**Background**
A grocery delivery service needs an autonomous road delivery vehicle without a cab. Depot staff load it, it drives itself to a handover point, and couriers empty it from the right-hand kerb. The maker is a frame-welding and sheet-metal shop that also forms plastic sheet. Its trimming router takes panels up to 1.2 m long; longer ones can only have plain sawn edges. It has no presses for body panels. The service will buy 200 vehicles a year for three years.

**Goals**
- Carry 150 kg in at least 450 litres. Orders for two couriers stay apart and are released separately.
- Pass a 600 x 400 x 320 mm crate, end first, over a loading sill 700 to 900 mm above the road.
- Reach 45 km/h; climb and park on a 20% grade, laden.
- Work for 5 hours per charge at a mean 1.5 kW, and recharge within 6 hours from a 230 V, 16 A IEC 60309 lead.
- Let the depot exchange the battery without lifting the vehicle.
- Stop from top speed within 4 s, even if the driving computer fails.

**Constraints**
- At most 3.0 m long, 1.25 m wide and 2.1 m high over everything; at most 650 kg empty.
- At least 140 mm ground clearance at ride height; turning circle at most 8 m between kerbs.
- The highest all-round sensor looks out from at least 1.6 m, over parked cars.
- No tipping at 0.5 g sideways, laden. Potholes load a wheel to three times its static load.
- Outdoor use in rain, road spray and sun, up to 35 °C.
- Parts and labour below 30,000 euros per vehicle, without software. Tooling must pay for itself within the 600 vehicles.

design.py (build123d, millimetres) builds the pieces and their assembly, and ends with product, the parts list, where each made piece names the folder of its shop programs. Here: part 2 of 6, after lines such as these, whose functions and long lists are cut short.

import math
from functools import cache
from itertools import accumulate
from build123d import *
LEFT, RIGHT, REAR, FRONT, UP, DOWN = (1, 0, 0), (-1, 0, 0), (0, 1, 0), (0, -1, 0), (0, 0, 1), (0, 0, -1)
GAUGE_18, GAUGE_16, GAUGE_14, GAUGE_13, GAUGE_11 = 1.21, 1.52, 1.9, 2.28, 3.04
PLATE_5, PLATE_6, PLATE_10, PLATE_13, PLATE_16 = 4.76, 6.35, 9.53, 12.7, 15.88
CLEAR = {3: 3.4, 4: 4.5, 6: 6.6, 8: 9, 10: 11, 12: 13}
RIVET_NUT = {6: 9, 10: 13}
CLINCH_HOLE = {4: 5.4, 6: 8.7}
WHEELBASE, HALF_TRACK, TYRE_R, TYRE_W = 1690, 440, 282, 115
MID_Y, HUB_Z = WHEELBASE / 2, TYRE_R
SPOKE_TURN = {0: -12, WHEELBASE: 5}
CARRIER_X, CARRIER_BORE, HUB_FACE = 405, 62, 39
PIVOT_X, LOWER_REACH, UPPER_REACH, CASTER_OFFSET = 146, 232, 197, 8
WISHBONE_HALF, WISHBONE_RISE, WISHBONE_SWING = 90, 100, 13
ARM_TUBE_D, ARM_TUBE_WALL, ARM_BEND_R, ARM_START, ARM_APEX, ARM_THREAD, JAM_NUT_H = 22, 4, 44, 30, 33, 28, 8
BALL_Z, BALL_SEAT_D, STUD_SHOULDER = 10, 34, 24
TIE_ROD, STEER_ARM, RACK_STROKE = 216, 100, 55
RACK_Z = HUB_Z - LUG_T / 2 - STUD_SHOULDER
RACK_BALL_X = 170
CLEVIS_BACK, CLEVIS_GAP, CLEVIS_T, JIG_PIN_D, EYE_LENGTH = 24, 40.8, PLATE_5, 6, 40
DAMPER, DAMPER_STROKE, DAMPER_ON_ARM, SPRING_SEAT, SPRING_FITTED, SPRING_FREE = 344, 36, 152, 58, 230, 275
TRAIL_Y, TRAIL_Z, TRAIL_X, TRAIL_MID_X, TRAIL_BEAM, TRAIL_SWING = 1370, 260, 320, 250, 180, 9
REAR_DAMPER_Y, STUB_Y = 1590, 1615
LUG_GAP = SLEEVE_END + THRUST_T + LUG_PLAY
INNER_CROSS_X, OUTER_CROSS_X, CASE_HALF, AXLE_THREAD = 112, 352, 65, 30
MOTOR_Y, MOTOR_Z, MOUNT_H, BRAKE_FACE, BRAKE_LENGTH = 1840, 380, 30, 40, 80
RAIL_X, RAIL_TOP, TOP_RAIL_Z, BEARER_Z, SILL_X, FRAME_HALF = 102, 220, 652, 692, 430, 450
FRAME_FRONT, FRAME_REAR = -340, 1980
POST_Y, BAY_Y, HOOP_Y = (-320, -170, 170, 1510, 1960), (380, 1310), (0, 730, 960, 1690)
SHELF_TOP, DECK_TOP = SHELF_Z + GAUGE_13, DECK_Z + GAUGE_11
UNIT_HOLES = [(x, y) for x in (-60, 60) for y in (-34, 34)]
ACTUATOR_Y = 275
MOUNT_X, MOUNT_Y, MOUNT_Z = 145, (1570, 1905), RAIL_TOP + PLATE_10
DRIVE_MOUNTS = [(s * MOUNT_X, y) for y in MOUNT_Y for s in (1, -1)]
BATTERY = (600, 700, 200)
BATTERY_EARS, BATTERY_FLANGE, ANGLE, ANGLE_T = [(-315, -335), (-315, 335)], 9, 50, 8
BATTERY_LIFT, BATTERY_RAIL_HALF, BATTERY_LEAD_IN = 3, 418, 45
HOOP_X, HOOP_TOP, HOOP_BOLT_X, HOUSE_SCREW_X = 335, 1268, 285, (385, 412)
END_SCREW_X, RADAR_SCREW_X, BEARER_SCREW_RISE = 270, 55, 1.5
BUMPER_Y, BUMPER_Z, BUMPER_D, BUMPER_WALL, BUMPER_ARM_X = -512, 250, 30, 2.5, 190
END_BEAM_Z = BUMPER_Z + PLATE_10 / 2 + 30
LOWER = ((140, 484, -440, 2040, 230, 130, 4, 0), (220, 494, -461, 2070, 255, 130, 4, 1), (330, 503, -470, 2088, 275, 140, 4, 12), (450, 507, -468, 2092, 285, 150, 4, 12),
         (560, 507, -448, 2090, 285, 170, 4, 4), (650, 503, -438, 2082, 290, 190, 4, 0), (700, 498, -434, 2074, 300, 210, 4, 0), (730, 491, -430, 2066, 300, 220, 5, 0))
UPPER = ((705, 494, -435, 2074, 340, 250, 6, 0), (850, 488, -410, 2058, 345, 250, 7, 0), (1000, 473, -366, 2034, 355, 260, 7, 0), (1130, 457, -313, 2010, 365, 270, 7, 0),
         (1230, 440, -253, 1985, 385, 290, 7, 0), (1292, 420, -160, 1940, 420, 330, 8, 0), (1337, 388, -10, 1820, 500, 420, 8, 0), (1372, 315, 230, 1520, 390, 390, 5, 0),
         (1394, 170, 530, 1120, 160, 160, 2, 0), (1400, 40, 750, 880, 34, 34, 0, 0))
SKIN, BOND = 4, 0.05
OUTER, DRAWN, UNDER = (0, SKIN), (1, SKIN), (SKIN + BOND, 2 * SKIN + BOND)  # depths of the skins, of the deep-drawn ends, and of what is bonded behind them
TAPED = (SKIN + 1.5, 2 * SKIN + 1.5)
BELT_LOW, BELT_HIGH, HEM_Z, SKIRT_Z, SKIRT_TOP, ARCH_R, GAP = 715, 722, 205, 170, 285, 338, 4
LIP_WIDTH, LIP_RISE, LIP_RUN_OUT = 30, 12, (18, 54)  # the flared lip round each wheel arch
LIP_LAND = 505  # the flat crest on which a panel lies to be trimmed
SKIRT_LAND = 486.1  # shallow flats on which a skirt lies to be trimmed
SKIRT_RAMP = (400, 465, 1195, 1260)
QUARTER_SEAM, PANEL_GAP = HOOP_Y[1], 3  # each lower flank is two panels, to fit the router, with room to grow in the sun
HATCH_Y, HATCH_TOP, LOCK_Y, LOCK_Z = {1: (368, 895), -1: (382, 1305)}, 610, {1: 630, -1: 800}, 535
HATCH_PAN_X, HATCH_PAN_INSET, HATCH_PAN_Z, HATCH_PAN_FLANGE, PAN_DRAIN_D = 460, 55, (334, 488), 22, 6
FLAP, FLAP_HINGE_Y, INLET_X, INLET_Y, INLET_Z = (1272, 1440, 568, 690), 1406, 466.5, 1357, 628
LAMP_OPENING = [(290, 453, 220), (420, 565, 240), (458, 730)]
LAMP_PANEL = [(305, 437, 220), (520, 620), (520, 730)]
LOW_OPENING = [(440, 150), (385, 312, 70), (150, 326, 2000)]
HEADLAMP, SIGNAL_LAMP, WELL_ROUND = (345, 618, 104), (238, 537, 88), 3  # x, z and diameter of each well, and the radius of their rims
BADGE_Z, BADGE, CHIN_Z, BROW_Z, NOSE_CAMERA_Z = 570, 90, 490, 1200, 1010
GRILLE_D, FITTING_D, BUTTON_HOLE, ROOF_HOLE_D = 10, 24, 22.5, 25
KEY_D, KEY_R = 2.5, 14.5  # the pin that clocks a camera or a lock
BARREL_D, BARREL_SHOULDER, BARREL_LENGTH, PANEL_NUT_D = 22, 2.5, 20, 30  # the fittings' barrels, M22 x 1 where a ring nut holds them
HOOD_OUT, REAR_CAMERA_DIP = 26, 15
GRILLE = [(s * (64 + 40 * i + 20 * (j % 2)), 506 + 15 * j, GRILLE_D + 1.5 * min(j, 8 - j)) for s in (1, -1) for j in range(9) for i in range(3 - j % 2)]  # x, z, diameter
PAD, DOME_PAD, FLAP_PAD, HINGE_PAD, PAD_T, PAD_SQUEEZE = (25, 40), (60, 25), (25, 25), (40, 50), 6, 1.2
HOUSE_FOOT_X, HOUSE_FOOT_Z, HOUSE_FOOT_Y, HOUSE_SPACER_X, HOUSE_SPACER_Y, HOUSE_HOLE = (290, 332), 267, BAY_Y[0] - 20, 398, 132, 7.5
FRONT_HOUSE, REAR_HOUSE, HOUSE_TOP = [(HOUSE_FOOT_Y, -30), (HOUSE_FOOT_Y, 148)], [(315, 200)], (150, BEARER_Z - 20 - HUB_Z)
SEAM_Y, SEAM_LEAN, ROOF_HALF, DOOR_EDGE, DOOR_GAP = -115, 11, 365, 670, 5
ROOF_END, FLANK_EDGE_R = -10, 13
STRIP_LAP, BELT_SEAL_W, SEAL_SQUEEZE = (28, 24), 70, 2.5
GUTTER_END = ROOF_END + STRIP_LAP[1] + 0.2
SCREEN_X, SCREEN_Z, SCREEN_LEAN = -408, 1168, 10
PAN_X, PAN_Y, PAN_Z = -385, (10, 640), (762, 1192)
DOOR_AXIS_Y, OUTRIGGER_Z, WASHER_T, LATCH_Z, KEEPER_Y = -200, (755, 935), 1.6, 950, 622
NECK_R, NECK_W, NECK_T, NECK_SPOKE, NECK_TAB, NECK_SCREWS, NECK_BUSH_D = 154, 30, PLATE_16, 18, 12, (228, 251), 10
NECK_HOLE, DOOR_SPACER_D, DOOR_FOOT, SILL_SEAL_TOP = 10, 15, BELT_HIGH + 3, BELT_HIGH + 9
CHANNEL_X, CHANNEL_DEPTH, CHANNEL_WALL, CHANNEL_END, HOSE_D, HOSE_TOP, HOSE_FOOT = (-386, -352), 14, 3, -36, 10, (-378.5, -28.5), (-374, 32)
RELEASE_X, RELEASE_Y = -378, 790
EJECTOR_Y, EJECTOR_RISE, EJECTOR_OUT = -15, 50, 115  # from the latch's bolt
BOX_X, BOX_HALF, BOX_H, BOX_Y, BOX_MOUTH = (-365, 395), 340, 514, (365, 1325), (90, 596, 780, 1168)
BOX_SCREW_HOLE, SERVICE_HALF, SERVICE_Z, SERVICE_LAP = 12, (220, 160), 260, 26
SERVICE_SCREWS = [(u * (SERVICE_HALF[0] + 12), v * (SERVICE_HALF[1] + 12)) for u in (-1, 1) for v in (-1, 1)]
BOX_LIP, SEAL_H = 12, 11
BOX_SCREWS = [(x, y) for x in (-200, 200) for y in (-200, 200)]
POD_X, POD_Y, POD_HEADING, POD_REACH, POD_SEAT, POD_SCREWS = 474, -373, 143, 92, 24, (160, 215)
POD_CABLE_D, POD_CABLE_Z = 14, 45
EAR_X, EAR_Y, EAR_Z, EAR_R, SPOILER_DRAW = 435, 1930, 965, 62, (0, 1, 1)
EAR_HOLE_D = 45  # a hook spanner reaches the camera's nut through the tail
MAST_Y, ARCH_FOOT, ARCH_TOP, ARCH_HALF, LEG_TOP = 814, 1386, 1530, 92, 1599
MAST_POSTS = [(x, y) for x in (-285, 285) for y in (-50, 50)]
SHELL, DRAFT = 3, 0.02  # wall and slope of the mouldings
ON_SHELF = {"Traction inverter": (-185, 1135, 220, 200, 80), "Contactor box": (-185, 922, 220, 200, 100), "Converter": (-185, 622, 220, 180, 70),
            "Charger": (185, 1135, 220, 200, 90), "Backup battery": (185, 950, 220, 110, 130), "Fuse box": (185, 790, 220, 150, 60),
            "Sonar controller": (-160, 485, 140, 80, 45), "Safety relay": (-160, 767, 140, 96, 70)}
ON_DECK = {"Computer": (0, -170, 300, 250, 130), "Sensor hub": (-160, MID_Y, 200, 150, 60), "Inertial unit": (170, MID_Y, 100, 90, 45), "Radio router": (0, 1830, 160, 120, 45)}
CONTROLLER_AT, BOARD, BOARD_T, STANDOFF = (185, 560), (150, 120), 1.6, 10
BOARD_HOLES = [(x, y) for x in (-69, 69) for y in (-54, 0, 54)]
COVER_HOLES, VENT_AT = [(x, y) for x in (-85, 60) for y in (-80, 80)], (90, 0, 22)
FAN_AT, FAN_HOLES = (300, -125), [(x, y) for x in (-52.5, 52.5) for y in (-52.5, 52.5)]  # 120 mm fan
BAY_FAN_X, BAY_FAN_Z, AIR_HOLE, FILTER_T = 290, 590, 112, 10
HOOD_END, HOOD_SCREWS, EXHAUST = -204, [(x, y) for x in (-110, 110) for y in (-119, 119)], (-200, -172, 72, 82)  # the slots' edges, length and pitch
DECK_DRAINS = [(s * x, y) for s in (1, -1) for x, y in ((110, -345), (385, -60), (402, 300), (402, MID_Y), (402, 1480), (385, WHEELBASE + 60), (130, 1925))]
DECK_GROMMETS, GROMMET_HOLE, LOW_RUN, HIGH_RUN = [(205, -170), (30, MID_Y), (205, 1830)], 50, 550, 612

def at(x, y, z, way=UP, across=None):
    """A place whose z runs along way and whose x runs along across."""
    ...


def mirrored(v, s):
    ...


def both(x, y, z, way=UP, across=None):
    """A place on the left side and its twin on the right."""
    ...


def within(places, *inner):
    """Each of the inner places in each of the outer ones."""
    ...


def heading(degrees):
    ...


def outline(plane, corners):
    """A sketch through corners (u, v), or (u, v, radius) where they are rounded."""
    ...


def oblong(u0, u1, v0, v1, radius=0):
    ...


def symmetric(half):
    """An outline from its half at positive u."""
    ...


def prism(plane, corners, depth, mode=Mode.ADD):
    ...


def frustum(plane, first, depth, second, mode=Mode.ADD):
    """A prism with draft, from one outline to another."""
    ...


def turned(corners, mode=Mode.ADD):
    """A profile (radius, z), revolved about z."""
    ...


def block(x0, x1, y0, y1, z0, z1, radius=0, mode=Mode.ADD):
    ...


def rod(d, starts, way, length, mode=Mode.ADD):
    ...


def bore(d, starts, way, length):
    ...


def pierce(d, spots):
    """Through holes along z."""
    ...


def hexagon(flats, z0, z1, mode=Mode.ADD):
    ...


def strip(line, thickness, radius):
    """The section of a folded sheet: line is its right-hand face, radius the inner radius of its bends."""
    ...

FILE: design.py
def make_drive_unit():
    y, z, foot = MOTOR_Y - WHEELBASE, MOTOR_Z - HUB_Z, MOUNT_Z + MOUNT_H - HUB_Z
    mounts = [(u, v - WHEELBASE) for u, v in DRIVE_MOUNTS]
    with BuildPart() as unit:
        with BuildSketch(Plane.YZ):
            SlotCenterPoint((y / 2, z / 2), (y, z), 164)
        extrude(amount=32, both=True)  # two helical stages
        rod(120, (-CASE_HALF, 0, 0), LEFT, 2 * CASE_HALF)  # differential
        rod(150, (-32, y - 35, z + 15), RIGHT, 230)  # motor
        rod(166, [(-60 - 22 * k, y - 35, z + 15) for k in range(9)], RIGHT, 5)
        rod(70, (-262, y - 35, z + 15), RIGHT, 16)  # resolver
        block(-200, -130, y - 70, y, z + 80, z + 125, 6)  # terminal box
        rod(150, (-32, y - 35, z + 15), LEFT, BRAKE_FACE + 32)  # seat of the brake, on the free end of the motor's shaft
        front, rear = (v - WHEELBASE for v in MOUNT_Y)
        for v in (front, rear):
            block(-MOUNT_X - 20, MOUNT_X + 20, v - 20, v + 20, foot, foot + 12, 8)
            prism(Plane.XZ.offset(-v - 6), symmetric([(MOUNT_X - 25, foot + 11), (25, foot + 45)]), 12)
        block(-22, 22, front, -60, foot, foot + 40)
        block(-14, 14, 60, rear, foot, z)
        bore(40, (-CASE_HALF, 0, 0), LEFT, 2 * CASE_HALF)
        bore(52, [(x, 0, 0) for x in (-45.1, 34.9)], LEFT, 10.2)
        bore(CLEAR[10], [(u, v, foot) for u, v in mounts], UP, 12)
    return unit.part


def make_motor_brake():
    """Two sets of springs clamp its disc; each has its own coil to let it go, and a lever does so for towing."""
    with BuildPart() as brake:
        turned([(0, 0), (95, 0), (95, 12), (91, 12), (91, 36), (95, 36), (95, BRAKE_LENGTH, 4), (0, BRAKE_LENGTH)])
        rod(10, (0, 70, 58), REAR, 70)
    return brake.part


def make_drive_output():
    with BuildPart() as output:
        turned([(0, 35), (25.95, 35), (25.95, 45), (19.96, 45), (19.96, INNER_CROSS_X - 39), (0, INNER_CROSS_X - 39)])
        hexagon(22.1, 42, 80, Mode.SUBTRACT)
    return output.part


def make_drive_mount():
    with BuildPart() as mount:
        turned([(0, -10), (5, -10), (5, 0), (26, 0), (26, MOUNT_H - 10, 3), (17, MOUNT_H - 10), (17, MOUNT_H - 4), (20, MOUNT_H - 4), (20, MOUNT_H),
                (5, MOUNT_H), (5, MOUNT_H - 16), (0, MOUNT_H - 16)])
    return mount.part


def yoke():
    """The fork of a universal joint: its pins lie along x, its hub toward -z."""
    turned([(0, -39), (16, -39), (26, -30), (26, 11), (0, 11)])
    prism(Plane.YZ.offset(-30), symmetric([(16, -39), (11, -24), (11, 11, 10)]), 60, Mode.INTERSECT)
    block(-17, 17, -30, 30, -24, 12, mode=Mode.SUBTRACT)
    bore(12.1, (-30, 0, 0), LEFT, 60)


def make_inner_yoke():
    with BuildPart() as fork:
        yoke()
        hexagon(22, -68, -39)
    return fork.part


def make_outer_yoke():
    with BuildPart() as fork:
        yoke()
        hexagon(22, -76, -39)
        rod(16, (0, 0, -76), DOWN, 10 + AXLE_THREAD)
    return fork.part


def make_shaft_cross():
    with BuildPart() as cross:
        for way in (Vector(LEFT), Vector(REAR)):
            rod(12, tuple(way * -24), way, 48)
            rod(15, tuple(way * -16.9), way, 33.8)
        block(-10, 10, -10, 10, -8, 8)
    return cross.part


def make_shaft_tube():
    with BuildPart() as tube:
        yoke()
        rod(32, (0, 0, -39), DOWN, 125)
        hexagon(20.1, -164, -85, Mode.SUBTRACT)
    return tube.part


def make_shaft_slider():
    with BuildPart() as slider:
        yoke()
        hexagon(20, -150, -39)
    return slider.part


def make_brake_actuator():
    with BuildPart() as actuator:
        block(-72, 72, -44, 44, 0, 10, 8)
        block(-45, 45, -44, 44, 10, 100, 5)  # valve block with master cylinder
        rod(76, (0, 0, 100), UP, 90)  # motor
        block(-40, 40, 40, 72, 70, 160, 10)  # reservoir
        block(-15, 15, -58, -44, 70, 90)  # socket
        rod(12, [(-55, y, 80) for y in (-15, 15)], LEFT, 110)  # four M10 x 1 ports
        pierce(CLEAR[8], UNIT_HOLES)
    return actuator.part


def make_battery():
    x, y, z = BATTERY[0] / 2, BATTERY[1] / 2, BATTERY[2]
    with BuildPart() as battery:
        block(-x, x, -y, y, BATTERY_LIFT, z, 12)
        chamfer(battery.edges().group_by(Axis.Z)[-1], 5)
        block(-x - 30, x + 15, -y, y, BATTERY_LIFT, BATTERY_FLANGE, 5)
        rod(24, [(u, v, 0) for u, v in BATTERY_EARS], UP, BATTERY_LIFT)
        rod(40, [(u, v - 9, 20) for u in (-240, -70, 100, 270) for _, v in BATTERY_EARS], REAR, 18)  # rollers
        block(-x - 45, -x + 15, -80, 80, 110, 128, 12)  # handle
        block(-x - 32, -x, -66, 66, 110, 128, 4, Mode.SUBTRACT)
        block(-x - 30, -x, 150, 230, 120, 170, 4)  # power and data socket
        pierce(CLEAR[8], BATTERY_EARS)
    return battery.part


# Places of the running gear; each list holds the left one first
LOWER_ARMS = both(PIVOT_X, 0, HUB_Z - WISHBONE_RISE, UP, LEFT)
UPPER_ARMS = both(PIVOT_X, 0, HUB_Z + WISHBONE_RISE, DOWN, LEFT)
ARMS = LOWER_ARMS + UPPER_ARMS
ARM_PIVOTS = within(ARMS, *[at(0, y, 0, LEFT, UP) for y in (-WISHBONE_HALF, WISHBONE_HALF)])
BALLS = (both(PIVOT_X + LOWER_REACH, -CASTER_OFFSET, HUB_Z - WISHBONE_RISE + BALL_Z, UP, LEFT)
         + both(PIVOT_X + UPPER_REACH, CASTER_OFFSET, HUB_Z + WISHBONE_RISE - BALL_Z, DOWN, LEFT))
BALL_PLATES = [p * at(0, 0, ARM_TUBE_D / 2 - BALL_Z + PLATE_10 * (way == DOWN), way) for p, way in zip(BALLS, (UP, DOWN, UP, DOWN))]
TIE_ENDS = both(RACK_BALL_X + TIE_ROD, -STEER_ARM, RACK_Z, UP, LEFT)
CARRIERS = [p for y in (0, WHEELBASE) for p in both(CARRIER_X, y, HUB_Z, LEFT, REAR)]
HUBS = [p for y, turn in SPOKE_TURN.items() for p in both(CARRIER_X, y, HUB_Z, LEFT, (0, heading(turn).X, heading(turn).Y))]
WHEELS = within(HUBS, Pos(0, 0, HALF_TRACK - CARRIER_X))
INNER_CROSSES, OUTER_CROSSES = (within(HUBS[2:], Pos(0, 0, x - CARRIER_X)) for x in (INNER_CROSS_X, OUTER_CROSS_X))
FOOT_Z, TOWER_Z = HUB_Z - WISHBONE_RISE + ARM_TUBE_D / 2 + PLATE_10 + CLEVIS_BACK, TOP_RAIL_Z - 80 - CLEVIS_BACK
DAMPER_LEAN = math.sqrt(DAMPER ** 2 - (TOWER_Z - FOOT_Z) ** 2)
DAMPERS = both(PIVOT_X + DAMPER_ON_ARM, 0, FOOT_Z, (-DAMPER_LEAN, 0, TOWER_Z - FOOT_Z), (TOWER_Z - FOOT_Z, 0, DAMPER_LEAN))
DAMPERS += both(TRAIL_X, REAR_DAMPER_Y, TRAIL_Z + 20 + CLEVIS_BACK, UP, REAR)
DAMPER_TOPS = within(DAMPERS, Pos(0, 0, DAMPER))
CLEVISES = (both(PIVOT_X + DAMPER_ON_ARM, 0, FOOT_Z) + DAMPERS[2:] + both(PIVOT_X + DAMPER_ON_ARM - DAMPER_LEAN, 0, TOWER_Z, DOWN)
            + within(DAMPER_TOPS[2:], Rot(180, 0, 0)) + ARM_PIVOTS)
TRAIL_ENDS = [p for s in (1, -1) for p in both(TRAIL_MID_X + s * TRAIL_BEAM / 2, TRAIL_Y, TRAIL_Z, (s, 0, 0), REAR)]
LUG_FACES = within(TRAIL_ENDS, Pos(0, 0, LUG_GAP + PLATE_6 - TRAIL_BEAM / 2))
UNIT_PLATES = [at(0, y, RAIL_TOP) for y in (-STEER_ARM, ACTUATOR_Y)]
END_BEAMS = [at(0, FRAME_FRONT - 20, END_BEAM_Z), at(0, FRAME_REAR + 20, END_BEAM_Z, UP, RIGHT)]


def clevis_faces(s):
    """Where the bolts' heads (1) and the nuts (-1) bear on the clevises."""
    out = []
    for place in CLEVISES:
        p = place.position
        way = Vector(math.copysign(1, -p.X), 0, 0) if p.Y > MID_Y else Vector(0, -1 if p.Y > 1 else 1, 0)
        out.append(at(*(p + way * s * (CLEVIS_GAP / 2 + CLEVIS_T)), way * s))
    return out


# ---------------------------------------------------------------- master surfaces

def faired(rows):
    """Twice as many rows, on the cubic B-spline that the given ones control."""
    rows = [[2 * a - b for a, b in zip(*rows[:2])], *rows, [2 * b - a for a, b in zip(*rows[-2:])]]
    out = []
    for i in range(2 * len(rows) - 5):
        weights = (1 / 48, 23 / 48, 23 / 48, 1 / 48) if i % 2 else (1 / 6, 4 / 6, 1 / 6)
        out.append([sum(w * v for w, v in zip(weights, column)) for column in zip(*rows[i // 2:])])
    return out


def waterline(z, half, front, rear, front_depth, rear_depth, narrowing, waist):
    """Points round the body at one height, from the middle of the tail."""
    corner = []
    for k in range(9):
        across, along, r = math.sin(math.pi * k / 16), abs(math.cos(math.pi * k / 16)), 1
        for _ in range(30):
            r /= ((r * across) ** 2 + (r * along) ** 3) ** 0.4
        corner.append((half * r * across, r * along))
    a, b = front + front_depth, rear - rear_depth
    flank = [(half - waist * (0.3 < f < 0.7), a + (b - a) * f) for f in (0.06, 0.16, 0.32, 0.5, 0.68, 0.84, 0.94)]
    side = [(x, a - front_depth * y) for x, y in corner] + flank + [(x, b + rear_depth * y) for x, y in corner[::-1]]
    side = [Vector(x * (1 - narrowing / 100 * ((2 * y - front - rear) / (rear - front)) ** 2), y, z) for x, y in side]
    return [Vector(-p.X, p.Y, z) for p in side[:0:-1]] + side[:-1]


@cache
def hull(rows, depth=0, end=0):
    """The body as one solid, depth under its outer surface; for the rear end, its surface closes at the nose."""
    lines, wires = [waterline(*row) for row in faired(rows)], []
    lines = [line[end * len(line) // 2:] + line[:end * len(line) // 2] for line in lines]
    middle = lines[len(lines) // 3]
    spacing = [0, *accumulate((b - a).length ** 0.8 for a, b in zip(middle, middle[1:] + middle[:1]))]
    for i, line in enumerate(lines):
        below, above, points = lines[max(i - 1, 0)], lines[min(i + 1, len(lines) - 1)], []
        for j, p in enumerate(line):
            a, b = p - line[j - 1], line[(j + 1) % len(line)] - p
            points.append(p - (a / a.length ** 2 + b / b.length ** 2).cross(above[j] - below[j]).normalized() * depth)
        if line is below or line is above:
            level = sum(p.Z for p in points) / len(points)
            points = [Vector(p.X, p.Y, level) for p in points]
        wires.append(Wire([Edge.make_spline(points, periodic=True, parameters=spacing)]))
    return Solid.make_loft(wires)


@cache
def on_skin(rows, start, way, depth=0):
    """The place where a line from inside meets the skin, with z along the outward normal."""
    hits = hull(rows, depth).find_intersection_points(Axis(start, way))
    point, normal = max(hits, key=lambda hit: hit[0].dot(Vector(way)))
    normal *= math.copysign(1, normal.dot(Vector(way)))
    return at(*point, normal, Vector(UP if abs(normal.Z) < 0.9 else REAR).cross(normal))


def skin(rows, layer=OUTER, end=0):
    """Keeps the part of the body's shell that lies in what has been drawn."""
    add(hull(rows, layer[0], end), mode=Mode.INTERSECT)
    add(hull(rows, layer[1], end), mode=Mode.SUBTRACT)


def fitting_holes(places, d=FITTING_D):
    with Locations(*places):
        Cylinder(d / 2, 30, mode=Mode.SUBTRACT)


def keys(places):
    return within(places, Pos(0, -KEY_R))


def keyed_holes(places, d=FITTING_D):
    fitting_holes(places, d)
    fitting_holes(keys(places), KEY_D)


def on_flank(s, y, z):
    return on_skin(LOWER, (0, y, z), (s, 0, 0))


def on_end(rows, start, way):
    return on_skin(rows, start, way, DRAWN[0])


def side_plane(s):
    """A plane from which a prism 200 deep, toward +x, passes right through the flank."""
    return Plane.YZ.offset(450 * s - 100)


def aft(y, end):
    """A place in the front half, or with end = 1 its mirror image in the rear half."""
    return WHEELBASE - y if end else y


FRONT_VIEW = Plane.XZ.offset(200)
FRONT_SONARS = [on_end(LOWER, (x, 0, 424), FRONT) for x in (342, -342)]
FLANK_SONARS = [on_flank(s, aft(215, end), 632) for end in (0, 1) for s in (1, -1)]
REAR_SONARS = [on_end(LOWER, (x, 0, 424), REAR) for x in (300, -300, 0)]
MARKERS = [on_flank(s, 295, 632) for s in (1, -1)]
LOCKS = [on_flank(s, LOCK_Y[s], LOCK_Z) for s in (1, -1)]
TAIL_LAMPS = [on_end(LOWER, (x, 0, 600), REAR) for x in (320, -320)]
CHIN_CAMERA = on_skin(LOWER, (0, 0, CHIN_Z), FRONT, UNDER[0])
NOSE_CAMERA = on_end(UPPER, (0, 0, NOSE_CAMERA_Z), FRONT)
BROW_HOLE = on_end(UPPER, (0, 0, BROW_Z - 4), FRONT)
REAR_CAMERA, STOP_BUTTON = (on_end(UPPER, (0, 0, z), REAR) for z in (1120, 950))
HOODS = [at(*(hole.position + Vector(way) * HOOD_OUT), way, side)
         for hole, way, side in ((NOSE_CAMERA, FRONT, LEFT), (REAR_CAMERA, (0, *tuple(heading(-REAR_CAMERA_DIP))[:2]), RIGHT))]
POD_Z = DECK_TOP + PLATE_5
PODS = both(POD_X, POD_Y, POD_Z, UP, tuple(heading(POD_HEADING)))
POD_ARMS = [PODS[0], PODS[1] * at(0, 0, -PLATE_5, DOWN)]
POD_HOLES = [on_end(UPPER, tuple((p * Pos(300, 0, POD_CABLE_Z)).position), mirrored(tuple(-heading(POD_HEADING)), s)) for p, s in zip(PODS, (1, -1))]
EAR_HOLES = [on_end(UPPER, (x, 0, EAR_Z), REAR) for x in (355, -355)]


# ---------------------------------------------------------------- lower skins: thermoformed ASA, routed

def arch_outline(y):
    with BuildSketch(Plane.YZ) as sketch, Locations((y, HUB_Z)):
        Circle(ARCH_R)
    return sketch.sketch


def arch(y):
    extrude(arch_outline(y), 600, both=True, mode=Mode.SUBTRACT)


@cache
def arch_lip(end, depth):
    """The lip of the left front arch, or with end = 1 of the rear one: a band that rises out of the flank toward the wheel, and runs out at the tail's corner."""
    def corner(angle, past, sunk):
        p, fade = heading(angle) * (ARCH_R + past), end * max(0, (LIP_RUN_OUT[1] - angle) / (LIP_RUN_OUT[1] - LIP_RUN_OUT[0]))
        flank = Plane(on_skin(LOWER, (0, aft(0, end) + p.X, HUB_Z + p.Y), LEFT, depth))
        lean, radial = flank.z_dir / flank.z_dir.X, Vector(0, p.X, p.Y).normalized()
        wall = depth * ((lean + radial * LIP_RISE / LIP_WIDTH * flank.z_dir.X ** 2).length - lean.length)  # keeps the sheet's thickness on the slope
        return flank.origin + Vector(LEFT) * (LIP_RISE * ((1 - past / LIP_WIDTH) * flank.z_dir.X ** 2 - 2 * fade ** 2 - sunk) - wall)

    profile = [(-8, 0), (LIP_WIDTH + 10, 0), (LIP_WIDTH + 10, 2), (-14, 2)]
    return Solid.make_loft([Wire.make_polygon([corner(angle, *c) for c in profile]) for angle in range(LIP_RUN_OUT[0] if end else -18, 199, 9)])


@cache
def lower_form(depth, end, closed=0):
    """The lower body as a solid, with the lips of its front arches, or with end = 1 of its rear ones."""
    lip = arch_lip(end, depth).split(Plane.YZ.offset(LIP_LAND - depth), Keep.BOTTOM)
    return hull(LOWER, depth, closed).fuse(lip, lip.mirror(Plane.YZ))


def flared_skin(layer, end, closed=0):
    add(lower_form(layer[0], end, closed), mode=Mode.INTERSECT)
    add(lower_form(layer[1], end, closed), mode=Mode.SUBTRACT)


def hatch_outline(s, grow=0):
    return oblong(HATCH_Y[s][0] - grow, HATCH_Y[s][1] + grow, 100, HATCH_TOP + grow, 22 + grow)


def flap_outline(grow=0):
    return oblong(FLAP[0] - grow, FLAP[1] + grow, FLAP[2] - grow, FLAP[3] + grow, 20 + grow)


def skirt_opening():
    a, b, c, d = SKIRT_RAMP
    return [(a - 8, HEM_Z - 10), (b, SKIRT_TOP, 30), (c, SKIRT_TOP, 30), (d + 8, HEM_Z - 10)]


def make_front_fascia():
    with BuildPart() as fascia:
        block(-600, 600, -600, -PANEL_GAP / 2, HEM_Z, BELT_LOW)
        arch(0)
        for opening in (LAMP_OPENING, LOW_OPENING):
            prism(FRONT_VIEW, symmetric(opening), 400, Mode.SUBTRACT)
        flared_skin(DRAWN, 0)
        fitting_holes(FRONT_SONARS)
    return fascia.part


def lamp_panel_outline():
    with BuildSketch(FRONT_VIEW) as sketch:
        add(outline(Plane.XY, symmetric(LAMP_PANEL)))
        for x, z, d in (HEADLAMP, SIGNAL_LAMP):
            with Locations((x, z), (-x, z)):
                Circle(d / 2 + SHELL + 1, mode=Mode.SUBTRACT)
        for x, z, d in GRILLE:
            with Locations((x, z)):
                Circle(d / 2, mode=Mode.SUBTRACT)
    return sketch.sketch


def make_lamp_panel():
    with BuildPart() as panel:
        extrude(lamp_panel_outline(), 400, dir=FRONT)
        block(-600, 600, -600, -262, 0, BELT_LOW - 1, mode=Mode.INTERSECT)
        skin(LOWER, UNDER)
        keyed_holes([CHIN_CAMERA])
    return panel.part


BUMPER_SLOTS = [oblong(x - 44, x + 44, BUMPER_Z - 14, BUMPER_Z + 32, 8) for x in (BUMPER_ARM_X, -BUMPER_ARM_X)]


def make_front_valance():
    with BuildPart() as valance:
        block(-600, 600, -600, -ARCH_R, SKIRT_Z, 356)
        for slot in BUMPER_SLOTS:
            prism(FRONT_VIEW, slot, 400, Mode.SUBTRACT)
        skin(LOWER, UNDER)
    return valance.part


def make_rear_fascia():
    with BuildPart() as fascia:
        block(-600, 600, WHEELBASE + PANEL_GAP / 2, 2200, 240, BELT_LOW)
        arch(WHEELBASE)
        flared_skin(DRAWN, 1, closed=1)
        fitting_holes(REAR_SONARS + TAIL_LAMPS)
    return fascia.part


def make_rear_valance():
    with BuildPart() as valance:
        block(-600, 600, WHEELBASE + ARCH_R, 2200, HEM_Z, 356)
        skin(LOWER, UNDER, end=1)
    return valance.part


def quarter_openings(s, end):
    return [hatch_outline(s, GAP)] + [skirt_opening(), flap_outline(GAP)] * (s > 0 and end)


def quarter_fittings(s, end):
    return [p for p in FLANK_SONARS + MARKERS if p.position.X * s > 0 and (p.position.Y > QUARTER_SEAM) == end]


def make_quarter(s, end):
    with BuildPart() as quarter:
        y0, y1 = (QUARTER_SEAM, WHEELBASE) if end else (0, QUARTER_SEAM)
        prism(side_plane(s), oblong(y0 + PANEL_GAP / 2, y1 - PANEL_GAP / 2, HEM_Z, BELT_LOW), 200)
        arch(aft(0, end))
        for opening in quarter_openings(s, end):
            prism(side_plane(s), opening, 200, Mode.SUBTRACT)
        flared_skin(OUTER, end)
        fitting_holes(quarter_fittings(s, end))
    return quarter.part


def make_hatch(s):
    with BuildPart() as hatch:
        prism(side_plane(s), hatch_outline(s), 200)
        split(bisect_by=Plane.XY.offset(HEM_Z))
        prism(side_plane(s), skirt_opening(), 200, Mode.SUBTRACT)
        skin(LOWER)
        keyed_holes([LOCKS[s < 0]], BUTTON_HOLE)
    return hatch.part


def hatch_pan_outline(s, grow, radius=0):
    (y0, y1), (z0, z1) = HATCH_Y[s], HATCH_PAN_Z
    return oblong(y0 + HATCH_PAN_INSET - grow, y1 - HATCH_PAN_INSET + grow, z0 - grow, z1 + grow, radius)


def hatch_pan_form(s, wall):
    """The room on the bay's side of a hatch's inner pan, wall deep into the pan."""
    with BuildPart() as well:
        floor, rim = (hatch_pan_outline(s, g, 16 + g) for g in (-wall, 5 - wall))
        frustum(Plane.YZ.offset(s * (HATCH_PAN_X + wall)), floor, 60 * s, rim)
        fillet(well.faces().sort_by(Axis.X, reverse=s < 0)[0].edges(), 8 - wall)
    with BuildPart() as form:
        prism(side_plane(s), hatch_pan_outline(s, 3 * HATCH_PAN_FLANGE), 200)
        add(hull(LOWER, UNDER[1] - wall), mode=Mode.INTERSECT)
        add(well.part, mode=Mode.SUBTRACT)
        round_rims(form, SKIN + wall)
    return form.part


PAN_DRAINS = {s: at(s * HATCH_PAN_X, LOCK_Y[s], HATCH_PAN_Z[0] + 12, (-s, 0, 0)) for s in (1, -1)}


def make_hatch_pan(s):
    """Bonded behind the hatch, between the skirt and the sweep of the lock's cam, it closes a box section from end to end."""
    with BuildPart() as pan:
        prism(side_plane(s), hatch_pan_outline(s, HATCH_PAN_FLANGE), 200)
        add(hatch_pan_form(s, SKIN), mode=Mode.INTERSECT)
        add(hatch_pan_form(s, 0), mode=Mode.SUBTRACT)
        bore(PAN_DRAIN_D, tuple(PAN_DRAINS[s].position), (s, 0, 0), SKIN + 1)
    return pan.part


def make_hatch_seal(s):
    """Stuck on the hatch's edge, it fills the gap to the flank."""
    with BuildPart() as seal:
        prism(side_plane(s), hatch_outline(s, GAP + 1), 200)
        prism(side_plane(s), hatch_outline(s), 200, Mode.SUBTRACT)
        split(bisect_by=Plane.XY.offset(SKIRT_TOP))
        skin(LOWER, DRAWN)
    return seal.part


def skirt_outline(s):
    (y0, y1), step, top = HATCH_Y[s], HEM_Z - 3, SKIRT_TOP + 22
    front = [(y0, top), (y0, step, 4), (ARCH_R - 8, step), (ARCH_R - 8, SKIRT_Z)]
    rear = [(y1, SKIRT_Z), (y1, top)] if s > 0 else [(aft(ARCH_R - 8, 1), SKIRT_Z), (aft(ARCH_R - 8, 1), step), (y1, step, 4), (y1, top)]
    return front + rear


def make_skirt(s):
    with BuildPart() as skirt:
        prism(Plane.YZ, skirt_outline(s), s * SKIRT_LAND)
        skin(LOWER, TAPED)
    return skirt.part


def make_skirt_tape(s):
    with BuildPart() as tape:
        prism(side_plane(s), oblong(HATCH_Y[s][0] + 60, HATCH_Y[s][1] - 60, SKIRT_TOP + 2, SKIRT_TOP + 21), 200)
        skin(LOWER, (SKIN, TAPED[0]))
    return tape.part


def make_fixed_skirt():
    with BuildPart() as skirt:
        block(400, 600, HATCH_Y[1][1] + GAP, WHEELBASE - ARCH_R, SKIRT_Z, SKIRT_TOP + 22)
        skin(LOWER, UNDER)
    return skirt.part


def make_charging_flap():
    with BuildPart() as flap:
        prism(side_plane(1), flap_outline(), 200)
        skin(LOWER)
    return flap.part


def house_slope(side):
    """The outer face of a wheel house's rear slope, from its lower edge."""
    rise = Vector(HOUSE_TOP) - Vector(side[-1])
    return Plane(at(0, *side[-1], (0, -rise.Y, rise.X)))


def wheel_house(inner, side):
    with BuildPart() as house:
        prism(Plane.YZ.offset(inner), strip(symmetric([*side, HOUSE_TOP]), GAUGE_14, 2.5), 480 - inner)
        corner = prism(house_slope(side).offset(-10), [(408, -200), (408, 8), (480, 170), (480, -200)], 150, Mode.SUBTRACT)
        mirror(corner, Plane.XZ, mode=Mode.SUBTRACT)
        bore(CLEAR[6], [(x, 0, 0) for x in HOUSE_SCREW_X], UP, 400)
    return house.part


def make_front_wheel_house():
    slope, (x, z, _) = house_slope(FRONT_HOUSE), HEADLAMP
    with BuildPart() as house:
        add(wheel_house(235, FRONT_HOUSE))
        prism(Plane.XZ.offset(-400), [(345, -31), (410, 14), (410, -31)], 800, Mode.SUBTRACT)
        bore(HOUSE_HOLE, [(u, -400, HOUSE_FOOT_Z - HUB_Z) for u in HOUSE_FOOT_X], REAR, 800)
        with Locations(*[at(*slope.intersect(Axis((x + u, 0, z + v - HUB_Z), REAR)), slope.z_dir) for u, v in AIM_SCREWS]):
            key_ways = Cylinder(8, 10, mode=Mode.SUBTRACT)  # a key reaches the headlamp's aiming screws
        mirror(key_ways, Plane.XZ, mode=Mode.SUBTRACT)
    return house.part


def make_rear_wheel_house():
    with BuildPart() as house:
        add(wheel_house(368, REAR_HOUSE))
        bore(HOUSE_HOLE, [(HOUSE_SPACER_X, t * HOUSE_SPACER_Y, 0) for t in (1, -1)], UP, 400)
    return house.part


# ---------------------------------------------------------------- lamps and small fittings

LAMP_BACK = {HEADLAMP: -325, SIGNAL_LAMP: -385}
LAMP_SCREWS = [(0, -28), (0, 28)]
# A headlamp stands on three springs; a turn of the upper screw tips its beam by 1 degree, within 2 degrees each way
AIM_SCREWS, AIM_GAP, AIM_SPRING_D, AIM_WIRE, AIM_FREE = [(0, 28), (-24, -14), (24, -14)], 8, 7.5, 1, 11
WELL_FLOOR = {**LAMP_BACK, HEADLAMP: LAMP_BACK[HEADLAMP] + AIM_GAP}


def lamp_wells(s, wall):
    with BuildPart() as wells:
        for (x, z, d), back in WELL_FLOOR.items():
            with Locations(at(s * x, back + wall, z, FRONT)):
                Cone(d / 2 - 1.5 + wall, d / 2 - 1.5 + wall + 150 * DRAFT, 150, align=(Align.CENTER, Align.CENTER, Align.MIN))
    return wells.part


def make_lamp_bezel(s):
    (x0, z0, _), (x1, z1, _) = HEADLAMP, SIGNAL_LAMP
    with BuildPart() as bezel:
        with BuildSketch(FRONT_VIEW):
            SlotCenterPoint((s * (x0 + x1) / 2, (z0 + z1) / 2), (s * x0, z0), 134)
        extrude(amount=400, taper=1)
        skin(LOWER)
        add(lamp_wells(s, SHELL) & hull(LOWER, SKIN / 2))
        add(lamp_wells(s, 0), mode=Mode.SUBTRACT)
        front = min((face for face in bezel.faces() if len(face.inner_wires()) == 2), key=lambda face: face.bounding_box().min.Y)
        fillet(front.inner_wires().edges(), WELL_ROUND)
        for ((x, z, _), back), screws in zip(WELL_FLOOR.items(), (AIM_SCREWS, LAMP_SCREWS)):
            bore(CLEAR[4], [(s * x + u, back, z + v) for u, v in screws], REAR, SHELL)
            bore(18, (s * x, back, z), REAR, SHELL)
    return bezel.part


def make_lamp(d, depth, screws):
    with BuildPart() as lamp:
        r = d / 2
        turned([(0, -14), (7, -14), (7, 0), (r, 0), (r, depth), (r - 4, depth), (r - 4, depth - 2), (r / 2, depth + 7, 50), (0, depth + 7)])
        bore(4, [(u, v, 0) for u, v in screws], UP, 13)
    return lamp.part


def make_aiming_spring():
    with BuildPart() as spring:
        with BuildLine():
            coil = Helix(AIM_GAP / 4, AIM_GAP, (AIM_SPRING_D - AIM_WIRE) / 2)
        with BuildSketch(Plane(coil @ 0, z_dir=coil % 0)):
            Circle(AIM_WIRE / 2)
        sweep(is_frenet=True)
        block(-AIM_SPRING_D, AIM_SPRING_D, -AIM_SPRING_D, AIM_SPRING_D, 0.01, AIM_GAP - 0.01, mode=Mode.INTERSECT)  # ground ends
    return spring.part


def make_badge():
    with BuildPart() as badge:
        prism(FRONT_VIEW, oblong(-BADGE / 2, BADGE / 2, BADGE_Z - BADGE / 2, BADGE_Z + BADGE / 2, 20), 400)
        skin(LOWER)
    return badge.part


def barrel():
    """A shoulder for the panel's hole, and behind it the thread for a ring nut."""
    r, shoulder = BARREL_D / 2, FITTING_D / 2 - 0.05
    return [(0, -BARREL_LENGTH), (r, -BARREL_LENGTH), (r, -BARREL_SHOULDER), (shoulder, -BARREL_SHOULDER), (shoulder, 0)]


def make_fitting(*head):
    """A sealed panel fitting: a barrel in the skin's hole and a head (radius, z) outside it."""
    with BuildPart() as fitting:
        turned([*barrel(), (head[0][0], 0), *head])
    return fitting.part


def make_panel_nut():
    with BuildPart() as nut:
        turned(oblong(BARREL_D / 2, PANEL_NUT_D / 2, 0, 5))
        with Locations((0, 0, 5)), PolarLocations(PANEL_NUT_D / 2, 4):
            Box(4, 4, 7, mode=Mode.SUBTRACT)
    return nut.part


def key_pin():
    rod(KEY_D - 0.5, (0, -KEY_R, 1), DOWN, 1 + BARREL_SHOULDER)


def make_camera():
    with BuildPart() as camera:
        add(make_fitting((16, 3), (13, 5), (9, 5), (8, 3), (4, 5), (0, 5.5)))
        key_pin()
    return camera.part


def make_sonar():
    return make_fitting((18, 1), (16, 2.5), (10, 2.5), (10, 2), (0, 2))


def make_marker():
    return make_fitting((19, 4, 2), (15, 4), (15, 3), (14, 3), (11, 10, 6), (0, 11))


def make_tail_lamp():
    return make_fitting((48, 10), (40, 20, 12), (0, 23))


def make_antenna():
    with BuildPart() as antenna:
        frustum(Plane.XY.offset(22), oblong(-60, 60, -58, 58, 28), 36, oblong(-54, 54, -52, 52, 26))
        fillet(antenna.edges().group_by(Axis.Z)[-1], 10)
        block(-63, 63, -61, 61, 8, 22, 30)  # rim
        block(-54, 54, -48, 48, 0, 8, 26)
        turned([*barrel(), (0, 0)])
    return antenna.part


def make_stop_button():
    with BuildPart() as button:  # 22 mm panel hole, IEC 60947-5-1
        turned([(0, -40), (10, -40), (10, -16), (11, -16), (11, 0), (15, 0), (15, 8), (9, 8), (9, 16), (20, 16), (20, 26, 5), (0, 28)])
    return button.part

# ---------------------------------------------------------------- upper skins and doors

def seam(z, shift=0):
    return SEAM_Y + shift + (z - BELT_HIGH) * math.tan(math.radians(SEAM_LEAN))


def dome_outline(end, gap=DOOR_GAP):
    return [(aft(y, end), z) for y, z in ((-600, 600), (seam(600, -gap), 600), (seam(1500, -gap), 1500), (-600, 1500))]


def between_seams(shift, x=0):
    return outline(Plane.YZ.offset(x), [(aft(seam(z, shift), end), z) for end, z in ((0, 600), (1, 600), (1, 1500), (0, 1500))])


def make_dome(end):
    """The nose, or with end = 1 the tail."""
    with BuildPart() as dome:
        prism(Plane.YZ.offset(-600), dome_outline(end), 1200)
        block(-600, 600, *sorted((aft(-600, end), aft(ROOF_END - DOOR_GAP, end))), BELT_HIGH, 1500, mode=Mode.INTERSECT)
        skin(UPPER, DRAWN, end)
        fitting_holes([REAR_CAMERA] if end else [NOSE_CAMERA, BROW_HOLE, *POD_HOLES])
        if end:
            fitting_holes(EAR_HOLES, EAR_HOLE_D)
            fitting_holes([STOP_BUTTON], BUTTON_HOLE)
    return dome.part


ROOF_HOLES = [(x, MAST_Y + y) for x, y in MAST_POSTS + [(x, 0) for x, _ in MAST_POSTS[::2]]]


def make_roof():
    with BuildPart() as roof:
        block(-ROOF_HALF, ROOF_HALF, ROOF_END, aft(ROOF_END, 1), 1200, 1500)
        bore(ROOF_HOLE_D, [(x, y, 1200) for x, y in ROOF_HOLES], UP, 300)
        skin(UPPER)
    return roof.part


def make_seam_strip(end):
    with BuildPart() as lap:
        half = ROOF_HALF + GAP - 0.5
        block(-half, half, *sorted(aft(ROOF_END + y, end) for y in (-STRIP_LAP[0], STRIP_LAP[1])), 1200, 1500)
        skin(UPPER, UNDER, end)
    return lap.part


def make_left_gutter():
    with BuildPart() as gutter:
        block(ROOF_HALF - 28, ROOF_HALF + 14, GUTTER_END, aft(GUTTER_END, 1), 1200, 1500)
        skin(UPPER, UNDER)
    return gutter.part


def make_right_gutter():
    """A rubber channel under the roof's open seam: doors and pillar close on its outer lip, and it falls to a hose at each end."""
    (outer, inner), floor = CHANNEL_X, SKIN + CHANNEL_DEPTH
    with BuildPart() as trough:
        block(outer + CHANNEL_WALL, 2 - ROOF_HALF, CHANNEL_END + CHANNEL_WALL, aft(CHANNEL_END + CHANNEL_WALL, 1), 1150, 1500)
        add(hull(UPPER, floor), mode=Mode.SUBTRACT)
    with BuildPart() as steps:  # its ends pass under the seam strips
        for end in (0, 1):
            block(outer - 1, inner + 1, *sorted((aft(CHANNEL_END - 1, end), aft(GUTTER_END, end))), 1150, 1500)
        add(hull(UPPER, UNDER[1]), mode=Mode.SUBTRACT)
    with BuildPart() as gutter:
        block(outer, inner, CHANNEL_END, aft(CHANNEL_END, 1), 1150, 1500)
        skin(UPPER, (UNDER[0], floor + CHANNEL_WALL))
        add([trough.part, steps.part], mode=Mode.SUBTRACT)
        bore(HOSE_D - 2, [(HOSE_TOP[0], aft(HOSE_TOP[1], end), 1150) for end in (0, 1)], UP, 300)
    return gutter.part


def flank_wedge(depth, mode=Mode.ADD):
    return loft([between_seams(shift + depth, x) for x, shift in ((ROOF_HALF - 15, -4), (ROOF_HALF + 185, 6))], ruled=True, mode=mode)


def make_side_seal(s, end):
    """Lies behind the edge of nose or tail; on the left the flank's turned-in end squeezes it, on the right the door closes on it."""
    foot, lap = BELT_HIGH + 30, 4 + SEAL_SQUEEZE * (s > 0)  # the seam drains under it
    band = [(aft(seam(z, shift), end), z) for z, shift in ((foot, -24), (foot, lap), (1400, lap), (1400, -24))]
    with BuildPart() as seal:
        prism(Plane.YZ.offset(s * (ROOF_HALF + GAP - 0.5)), band, s * 170)
        if s > 0:
            flank_wedge(SEAL_SQUEEZE, Mode.SUBTRACT)
        skin(UPPER, (SKIN, SKIN + (14 if s > 0 else 4)), end)
    return seal.part


def make_roof_seal(end):
    """7 wide when free, and drawn as the edge of nose or tail squeezes it."""
    with BuildPart() as seal:
        block(-ROOF_HALF, ROOF_HALF, *sorted(aft(y, end) for y in (ROOF_END - DOOR_GAP, ROOF_END)), 1200, 1500)
        skin(UPPER, DRAWN, end)
    return seal.part


def make_pillar_seal(end):
    with BuildPart() as seal:
        block(-600, CHANNEL_X[0], *sorted(aft(DOOR_EDGE + y, end) for y in (-4, 18)), SILL_SEAL_TOP, 1500)
        skin(UPPER, (SKIN, SKIN + 4))
    return seal.part


def make_sill_seal():
    with BuildPart() as seal:
        block(-600, -ROOF_HALF, SEAM_Y, aft(SEAM_Y, 1), BELT_HIGH, SILL_SEAL_TOP)
        skin(UPPER, (SKIN, SKIN + 14))
    return seal.part


def make_belt_seal():
    """Bridges from the deck to the lower skins; the upper skins stand on it."""
    rim = section(hull(LOWER, 1.5), Plane.XY.offset(DECK_TOP), mode=Mode.PRIVATE).wire()
    inner = [rim @ (k / 120) for k in range(120)]
    inner = [p + min((Vector(UP).cross(rim % (k / 120)) * s * BELT_SEAL_W for s in (1, -1)), key=(p - Vector(0, MID_Y)).dot) for k, p in enumerate(inner)]
    with BuildPart() as seal:
        extrude(Face(rim, [Wire([Edge.make_spline(inner, periodic=True)])]), BELT_HIGH - DECK_TOP, dir=UP)
        with Locations(*[site[3] for site in dome_sites()]):
            Box(BELT_SEAL_W + 20, DOME_PAD[0] + 3, 40, align=(Align.MAX, Align.CENTER, Align.CENTER), mode=Mode.SUBTRACT)
            Box(6, DOME_PAD[0] + 3, 40, mode=Mode.SUBTRACT)
        add([place * make_pod_arm() for place in POD_ARMS], mode=Mode.SUBTRACT)
        with Locations(*PODS):
            Box(2 * POD_REACH + 1, 61, 20, mode=Mode.SUBTRACT)
        bore(12, [(x, y, DECK_TOP) for x, y in DECK_SCREWS + POD_NUTS], UP, 10)
    return seal.part


@cache
def flank_form(depth, edge=FLANK_EDGE_R):
    """The left flank as a solid; its ends turn in along the slanted seams, with draft."""
    with BuildPart() as form:
        flank_wedge(depth)
        add(hull(UPPER, depth), mode=Mode.INTERSECT)
        rim = form.faces().sort_by(SortBy.AREA)[-1].edges().sort_by(Axis.Y)
        fillet([rim[0], rim[-1]], edge - depth)
    return form.part


def make_left_flank():
    with BuildPart() as flank:
        block(ROOF_HALF + GAP, 600, -300, 2000, BELT_HIGH, 1500)
        add(flank_form(0), mode=Mode.INTERSECT)
        add(flank_form(SKIN), mode=Mode.SUBTRACT)
    return flank.part


SCREEN = Pos(SCREEN_X, MID_Y, SCREEN_Z) * Rot(0, SCREEN_LEAN, 0) * at(0, 0, 0, RIGHT)
SPEAKER = on_skin(UPPER, (0, MID_Y, 930), RIGHT, SKIN) * Pos(0, 0, -0.7 * PAD_T)
SPEAKER_SLOTS = [(MID_Y, z, half) for z, half in ((960, 45), (948, 65), (936, 65), (900, 40))]


def screen_pocket(wall):
    with BuildPart() as pocket:
        loft([outline(Plane(SCREEN).offset(z - wall), oblong(-u - g, u + g, -v - g, v + g, 12 + g))
              for u, v in [(80, 106)] for z, g in ((0, 0.75 * wall), (90, 27 + 0.75 * wall))], ruled=True)
    return pocket.part


def speaker_slots():
    with BuildSketch(side_plane(-1)) as slots:
        for y, z, half in SPEAKER_SLOTS:
            with Locations((y, z)):
                SlotOverall(2 * half, 4)
    return slots.sketch


def round_rims(form, radius):
    fillet([edge for face in form.faces() for rim in face.inner_wires() for edge in rim.edges()], radius)


def pillar_form(depth):
    with BuildPart() as form:
        block(-600, -250, DOOR_EDGE - 50, aft(DOOR_EDGE - 50, 1), 600, 1500)
        add(hull(UPPER, depth), mode=Mode.INTERSECT)
        add(screen_pocket(depth), mode=Mode.SUBTRACT)
        round_rims(form, 2 * SKIN - depth)
    return form.part


def make_pillar():
    with BuildPart() as pillar:
        block(-600, -ROOF_HALF - GAP, DOOR_EDGE + DOOR_GAP, aft(DOOR_EDGE + DOOR_GAP, 1), BELT_HIGH, 1500)
        extrude(speaker_slots(), 200, mode=Mode.SUBTRACT)
        add(pillar_form(0), mode=Mode.INTERSECT)
        add(pillar_form(SKIN), mode=Mode.SUBTRACT)
        fitting_holes([SCREEN])
    return pillar.part


def make_screen():
    with BuildPart() as screen:
        block(-74, 74, -100, 100, 0, 9, 8)
        block(-66, 66, -90, 90, 8.5, 9, mode=Mode.SUBTRACT)
        turned([*barrel(), (0, 0)])
    return screen.part


def door_outline(end):
    return [(aft(y, end), z) for y, z in ((seam(600), 600), (DOOR_EDGE, 600), (DOOR_EDGE, 1500), (seam(1500), 1500))]


def make_door(end):
    with BuildPart() as door:
        prism(Plane.YZ.offset(-600), door_outline(end), 600 - ROOF_HALF - GAP)
        split(bisect_by=Plane.XY.offset(DOOR_FOOT))
        skin(UPPER)
    return door.part


def pan_well(end, wall):
    with BuildPart() as well:
        y0, y1 = sorted(aft(y, end) for y in PAN_Y)
        loft([outline(Plane.YZ.offset(PAN_X - BOND - wall - deep), oblong(y0 - g, y1 + g, PAN_Z[0] - g, PAN_Z[1] + g, 16 + g)) for deep, g in ((0, -wall), (130, 9 - wall))], ruled=True)
        fillet(well.faces().sort_by(Axis.X)[-1].edges(), 8 - wall)
    return well.part


def pan_form(end, wall):
    """The room on the cargo side of the door's inner pan, wall deep into the pan."""
    with BuildPart() as form:
        block(-600, -300, *sorted(aft(y, end) for y in (-100, 750)), 600, 1300)
        add(hull(UPPER, UNDER[1] - wall), mode=Mode.INTERSECT)
        add(pan_well(end, wall), mode=Mode.SUBTRACT)
        round_rims(form, SKIN + wall)
    return form.part


def make_door_pan(end):
    with BuildPart() as pan:
        block(-600, PAN_X + 10, *sorted((aft(PAN_Y[0] - 22, end), aft(PAN_Y[1] + 24, end))), PAN_Z[0] - 28, PAN_Z[1] + 20)
        add(pan_form(end, SKIN), mode=Mode.INTERSECT)
        add(pan_form(end, 0), mode=Mode.SUBTRACT)
        for d, spots in PAN_HOLES.items():
            bore(d, [(PAN_X, aft(y, end), z) for y, z in spots], RIGHT, SKIN + 1)
    return pan.part


def make_door_frame():
    """Lies inside the door and ties its two hinge arms to the keeper."""
    front, rear, low, top = PAN_Y[0] + 9, PAN_Y[1] - 9, NECK_Z[0] - 10, LATCH_Z + 24
    with BuildPart() as frame:
        prism(Plane.XY, [(front, low, 8), (100, low, 20), (rear, LATCH_Z - 24, 8), (rear, top, 8), (front, top, 8)], PLATE_10)
        prism(Plane.XY, [(75, low + 40, 8), (480, top - 44, 8), (75, top - 44, 8)], PLATE_10, Mode.SUBTRACT)
        pierce(8, NECK_SPOTS)
        pierce(6, KEEPER_SPOTS)
    return frame.part


def mouth(end, grow=0, origin=(0, 0)):
    y0, y1 = sorted(aft(y, end) - origin[0] for y in BOX_MOUTH[:2])
    return oblong(y0 - grow, y1 + grow, BOX_MOUTH[2] - origin[1] - grow, BOX_MOUTH[3] - origin[1] + grow, 20 + grow)


def make_door_seal():
    with BuildPart() as seal:
        middle = (sum(BOX_MOUTH[:2]) / 2, 0)
        prism(Plane.YZ, mouth(0, 10, middle), SEAL_H)
        prism(Plane.YZ, mouth(0, 0, middle), SEAL_H, Mode.SUBTRACT)
    return seal.part


OUTRIGGER_TURN = math.degrees(math.atan2(-HOOP_X - PAN_X, -15 - DOOR_AXIS_Y))
OUTRIGGER = math.hypot(HOOP_X + PAN_X, 15 + DOOR_AXIS_Y)
DOOR_STOP = tuple(heading(-OUTRIGGER_TURN - math.degrees(math.asin(20 / 35))) * 35)[:2]


def make_gooseneck():
    """The door's hinge arm, which reaches round the edge of the nose or tail."""
    with BuildPart() as neck:
        with BuildSketch(Plane.XY.offset(-NECK_T / 2)) as plate:
            Circle(NECK_R + NECK_W)
            Circle(NECK_R, mode=Mode.SUBTRACT)
            Polygon((0, 0), tuple(heading(NECK_SPOKE) * 400)[:2], (0, 400), align=None, mode=Mode.INTERSECT)
            SlotCenterPoint(heading(NECK_SPOKE) * (NECK_R + NECK_W / 2) / 2, (0, 0), NECK_W)
            SlotCenterPoint(Vector(DOOR_STOP) / 2, (0, 0), 18)
            Polygon(*oblong(0, NECK_TAB, NECK_R + 4, NECK_SCREWS[1] + 10), align=None)
            fillet(plate.vertices().sort_by_distance((NECK_TAB, NECK_R + NECK_W, 0))[0], 14)
            fillet(plate.vertices().sort_by_distance(heading(NECK_SPOKE + 6) * NECK_R)[0], 5)
        extrude(amount=NECK_T)
        pierce(NECK_BUSH_D, [(0, 0)])
        pierce(6, [DOOR_STOP])
        bore(NECK_HOLE, [(0, y, 0) for y in NECK_SCREWS], LEFT, NECK_TAB)
    return neck.part


def make_keeper():
    with BuildPart() as keeper:
        block(-9, DOOR_EDGE - 3 - KEEPER_Y, -36, 36, 0, GAUGE_11, 5)
        pierce(CLEAR[6], [(0, -14), (0, 14)])
    return keeper.part


LATCH_X, LATCH_Y = PAN_X - 5.05, DOOR_EDGE + 2


def make_latch():
    """The bolt runs along y through the origin."""
    post, foot = HOOP_Y[1] - LATCH_Y, -HOOP_X - 15 - LATCH_X
    with BuildPart() as latch:
        block(-12, 12, 0, post + 14, -14, 14)
        block(0, foot, post - 12, post + 14, -14, 14)
        block(foot - 4, foot, post - 12, post + 14, -36, 36)
        block(-12, 12, 0, 14, 0, EJECTOR_RISE)
        block(-12, 12, EJECTOR_Y - 8, 14, EJECTOR_RISE - 8, EJECTOR_RISE + 8)
        rod(14, (0, EJECTOR_Y, EJECTOR_RISE), RIGHT, 60)
        bore(8.1, (10, EJECTOR_Y, EJECTOR_RISE), RIGHT, 70)
        block(-9.05, 5.05, 0, 56, -5.05, 5.05, mode=Mode.SUBTRACT)
        bore(CLEAR[6], [(0, post, z) for z in (-26, 26)], LEFT, foot)
    return latch.part


def make_latch_bolt():
    """The keeper of a closing door runs down its ramp and pushes it back against its spring."""
    with BuildPart() as bolt:
        prism(Plane.XY.offset(-5), [(5, -12), (5, 41), (-9, 41), (-9, -2), (4, -12)], 10)
    return bolt.part


def make_ejector():
    """Pushes the unlatched door ajar, so that a hand can take its edge."""
    with BuildPart() as pin:
        turned([(0, -76), (4, -76), (4, 4, 3.9), (0, 4)])
    return pin.part


def make_release_pull():
    """The T-handle of a latch's release cable, which hangs under the deck behind the locked right hatch; drawn at rest."""
    with BuildPart() as pull:
        hexagon(17, -6, 0)
        rod(10, (0, 0, 0), UP, 16)
        rod(6, (0, 0, -6), DOWN, 34)
        rod(12, (0, -25, -40), REAR, 50)
    return pull.part


def box_form(end, wall):
    """The cargo box as a solid, with beads across its top and a lip for the door's seal."""
    with BuildPart() as form:
        block(BOX_X[0] + wall, BOX_X[1] - wall, wall - BOX_HALF, BOX_HALF - wall, wall, BOX_H - wall)
        fillet(form.edges(), 24 - wall)
        bore(60 + 2 * wall, [(-400, y, BOX_H + 22) for y in (-175, 0, 175)], LEFT, 800)
        crest, foot = (mouth(end, grow - 0.4 * wall, (BOX_Y[end], DECK_TOP)) for grow in (15, 28))
        frustum(Plane.YZ.offset(BOX_X[0] - BOX_LIP + wall), crest, BOX_LIP, foot)
        lip, side = form.faces().filter_by(Axis.X).sort_by(Axis.X)[:2]
        fillet(side.inner_wires()[0].edges(), 8 + wall)
        fillet(lip.edges(), 12 - wall)
    return form.part


# The inner faces of a box's end walls. Computer, blower, filter, router and the screws of nose and tail are reached through the outer ones;
# the hub, the latches and the screws of mast and pillar through those toward the middle bay
SERVICE_WALLS = [at(0, s * (BOX_HALF - SKIN), SERVICE_Z, (0, -s, 0)) for s in (1, -1)]


def service_outline(grow=0):
    u, v = SERVICE_HALF
    return oblong(-u - grow, u + grow, -v - grow, v + grow, 14)


def make_service_cover():
    with BuildPart() as cover:
        prism(Plane.XY, service_outline(SERVICE_LAP), GAUGE_16)
        pierce(7.5, SERVICE_SCREWS)
    return cover.part


def make_cargo_box(end):
    with BuildPart() as box:
        add(box_form(end, 0))
        add(box_form(end, SKIN), mode=Mode.SUBTRACT)
        prism(Plane.YZ.offset(BOX_X[0] - BOX_LIP), mouth(end, 0, (BOX_Y[end], DECK_TOP)), SKIN, Mode.SUBTRACT)
        for wall in SERVICE_WALLS:
            prism(Plane(wall), service_outline(), -SKIN, Mode.SUBTRACT)
            fitting_holes([wall * Pos(u, v) for u, v in SERVICE_SCREWS], RIVET_NUT[6])
        bore(BOX_SCREW_HOLE, [(x, y, 0) for x, y in BOX_SCREWS], UP, SKIN)
    return box.part


# ---------------------------------------------------------------- deck and upper frame: aluminium, TIG-welded

def case_holes(x, y, length, width, high):
    return [(x + u * (length / 2 + 10), y + v * (width / 2 - 12)) for u in (-1, 1) for v in (-1, 1)]


POD_NUTS = [tuple(p.position)[:2] for p in within(PODS, *[Pos(x, 0) for x in POD_SCREWS])]
BOX_NUTS = [(x, y0 + y) for y0 in BOX_Y for x, y in BOX_SCREWS]
DECK_CASE_NUTS, SHELF_CASE_NUTS = ([h for size in units.values() for h in case_holes(*size)] for units in (ON_DECK, ON_SHELF))
COVER_NUTS, BOARD_POSTS = ([(CONTROLLER_AT[0] + x, CONTROLLER_AT[1] + y) for x, y in holes] for holes in (COVER_HOLES, BOARD_HOLES))
BLOWER, AIR_INLETS, AIR_OUTLETS = at(*FAN_AT, DECK_TOP), both(BAY_FAN_X, BAY_Y[0], BAY_FAN_Z, REAR), both(BAY_FAN_X, BAY_Y[1] - GAUGE_18, BAY_FAN_Z, FRONT)
FAN_NUTS = [(FAN_AT[0] + x, FAN_AT[1] + y) for x, y in FAN_HOLES]
HOUSE_NUTS = [(s * HOUSE_SPACER_X, WHEELBASE + t * HOUSE_SPACER_Y) for t in (-1, 1) for s in (1, -1)]
RELEASES, HOSE_HOLES = ([(x, aft(y, end)) for end in (0, 1)] for x, y in ((RELEASE_X, RELEASE_Y), HOSE_FOOT))
DECK_NUTS = POD_NUTS + BOX_NUTS + DECK_CASE_NUTS
HOOP_BOLTS = [(s * HOOP_BOLT_X, y) for y in HOOP_Y for s in (1, -1)]
DECK_SCREWS = [(s * END_SCREW_X, y) for y in (POST_Y[0], POST_Y[-1]) for s in (1, -1)]


def make_deck():
    with BuildPart() as deck:
        prism(Plane.XY, symmetric([(200, -400, 300), (390, -300, 120), (456, -100, 300), (456, 1900, 120), (330, 2020, 150), (100, 2042, 400)]), GAUGE_11)
        pierce(CLEAR[10], HOOP_BOLTS + RELEASES)
        pierce(CLEAR[6], DECK_SCREWS)
        pierce(CLINCH_HOLE[6], DECK_NUTS + HOUSE_NUTS + [tuple(site[2].position)[:2] for site in dome_sites()])
        pierce(CLINCH_HOLE[4], FAN_NUTS)
        pierce(GROMMET_HOLE, DECK_GROMMETS)
        pierce(8, DECK_DRAINS)
        pierce(HOSE_D, HOSE_HOLES)
        x0, x1, length, pitch = EXHAUST
        with BuildSketch():
            for y in range(-48, 49, 12):  # the blower's grille
                with Locations((FAN_AT[0], FAN_AT[1] + y)):
                    SlotOverall(round(math.sqrt(AIR_HOLE ** 2 - 4 * y ** 2)), 9)
            with Locations(((x0 + x1) / 2, ON_DECK["Computer"][1])), GridLocations(0, pitch, 1, 3):
                RectangleRounded(x1 - x0, length, 4)
        extrude(amount=GAUGE_11, mode=Mode.SUBTRACT)
    return deck.part


HOOP_FOOT = DECK_TOP + 8
HOOP_POST_Z = (HOOP_FOOT + HOOP_TOP - 30) / 2


def make_hoop_sole():
    with BuildPart() as sole:
        block(-HOOP_X - 25, HOOP_X + 25, -15, 15, 0, 8)
        pierce(CLEAR[10], [(s * HOOP_BOLT_X, 0) for s in (1, -1)])
    return sole.part
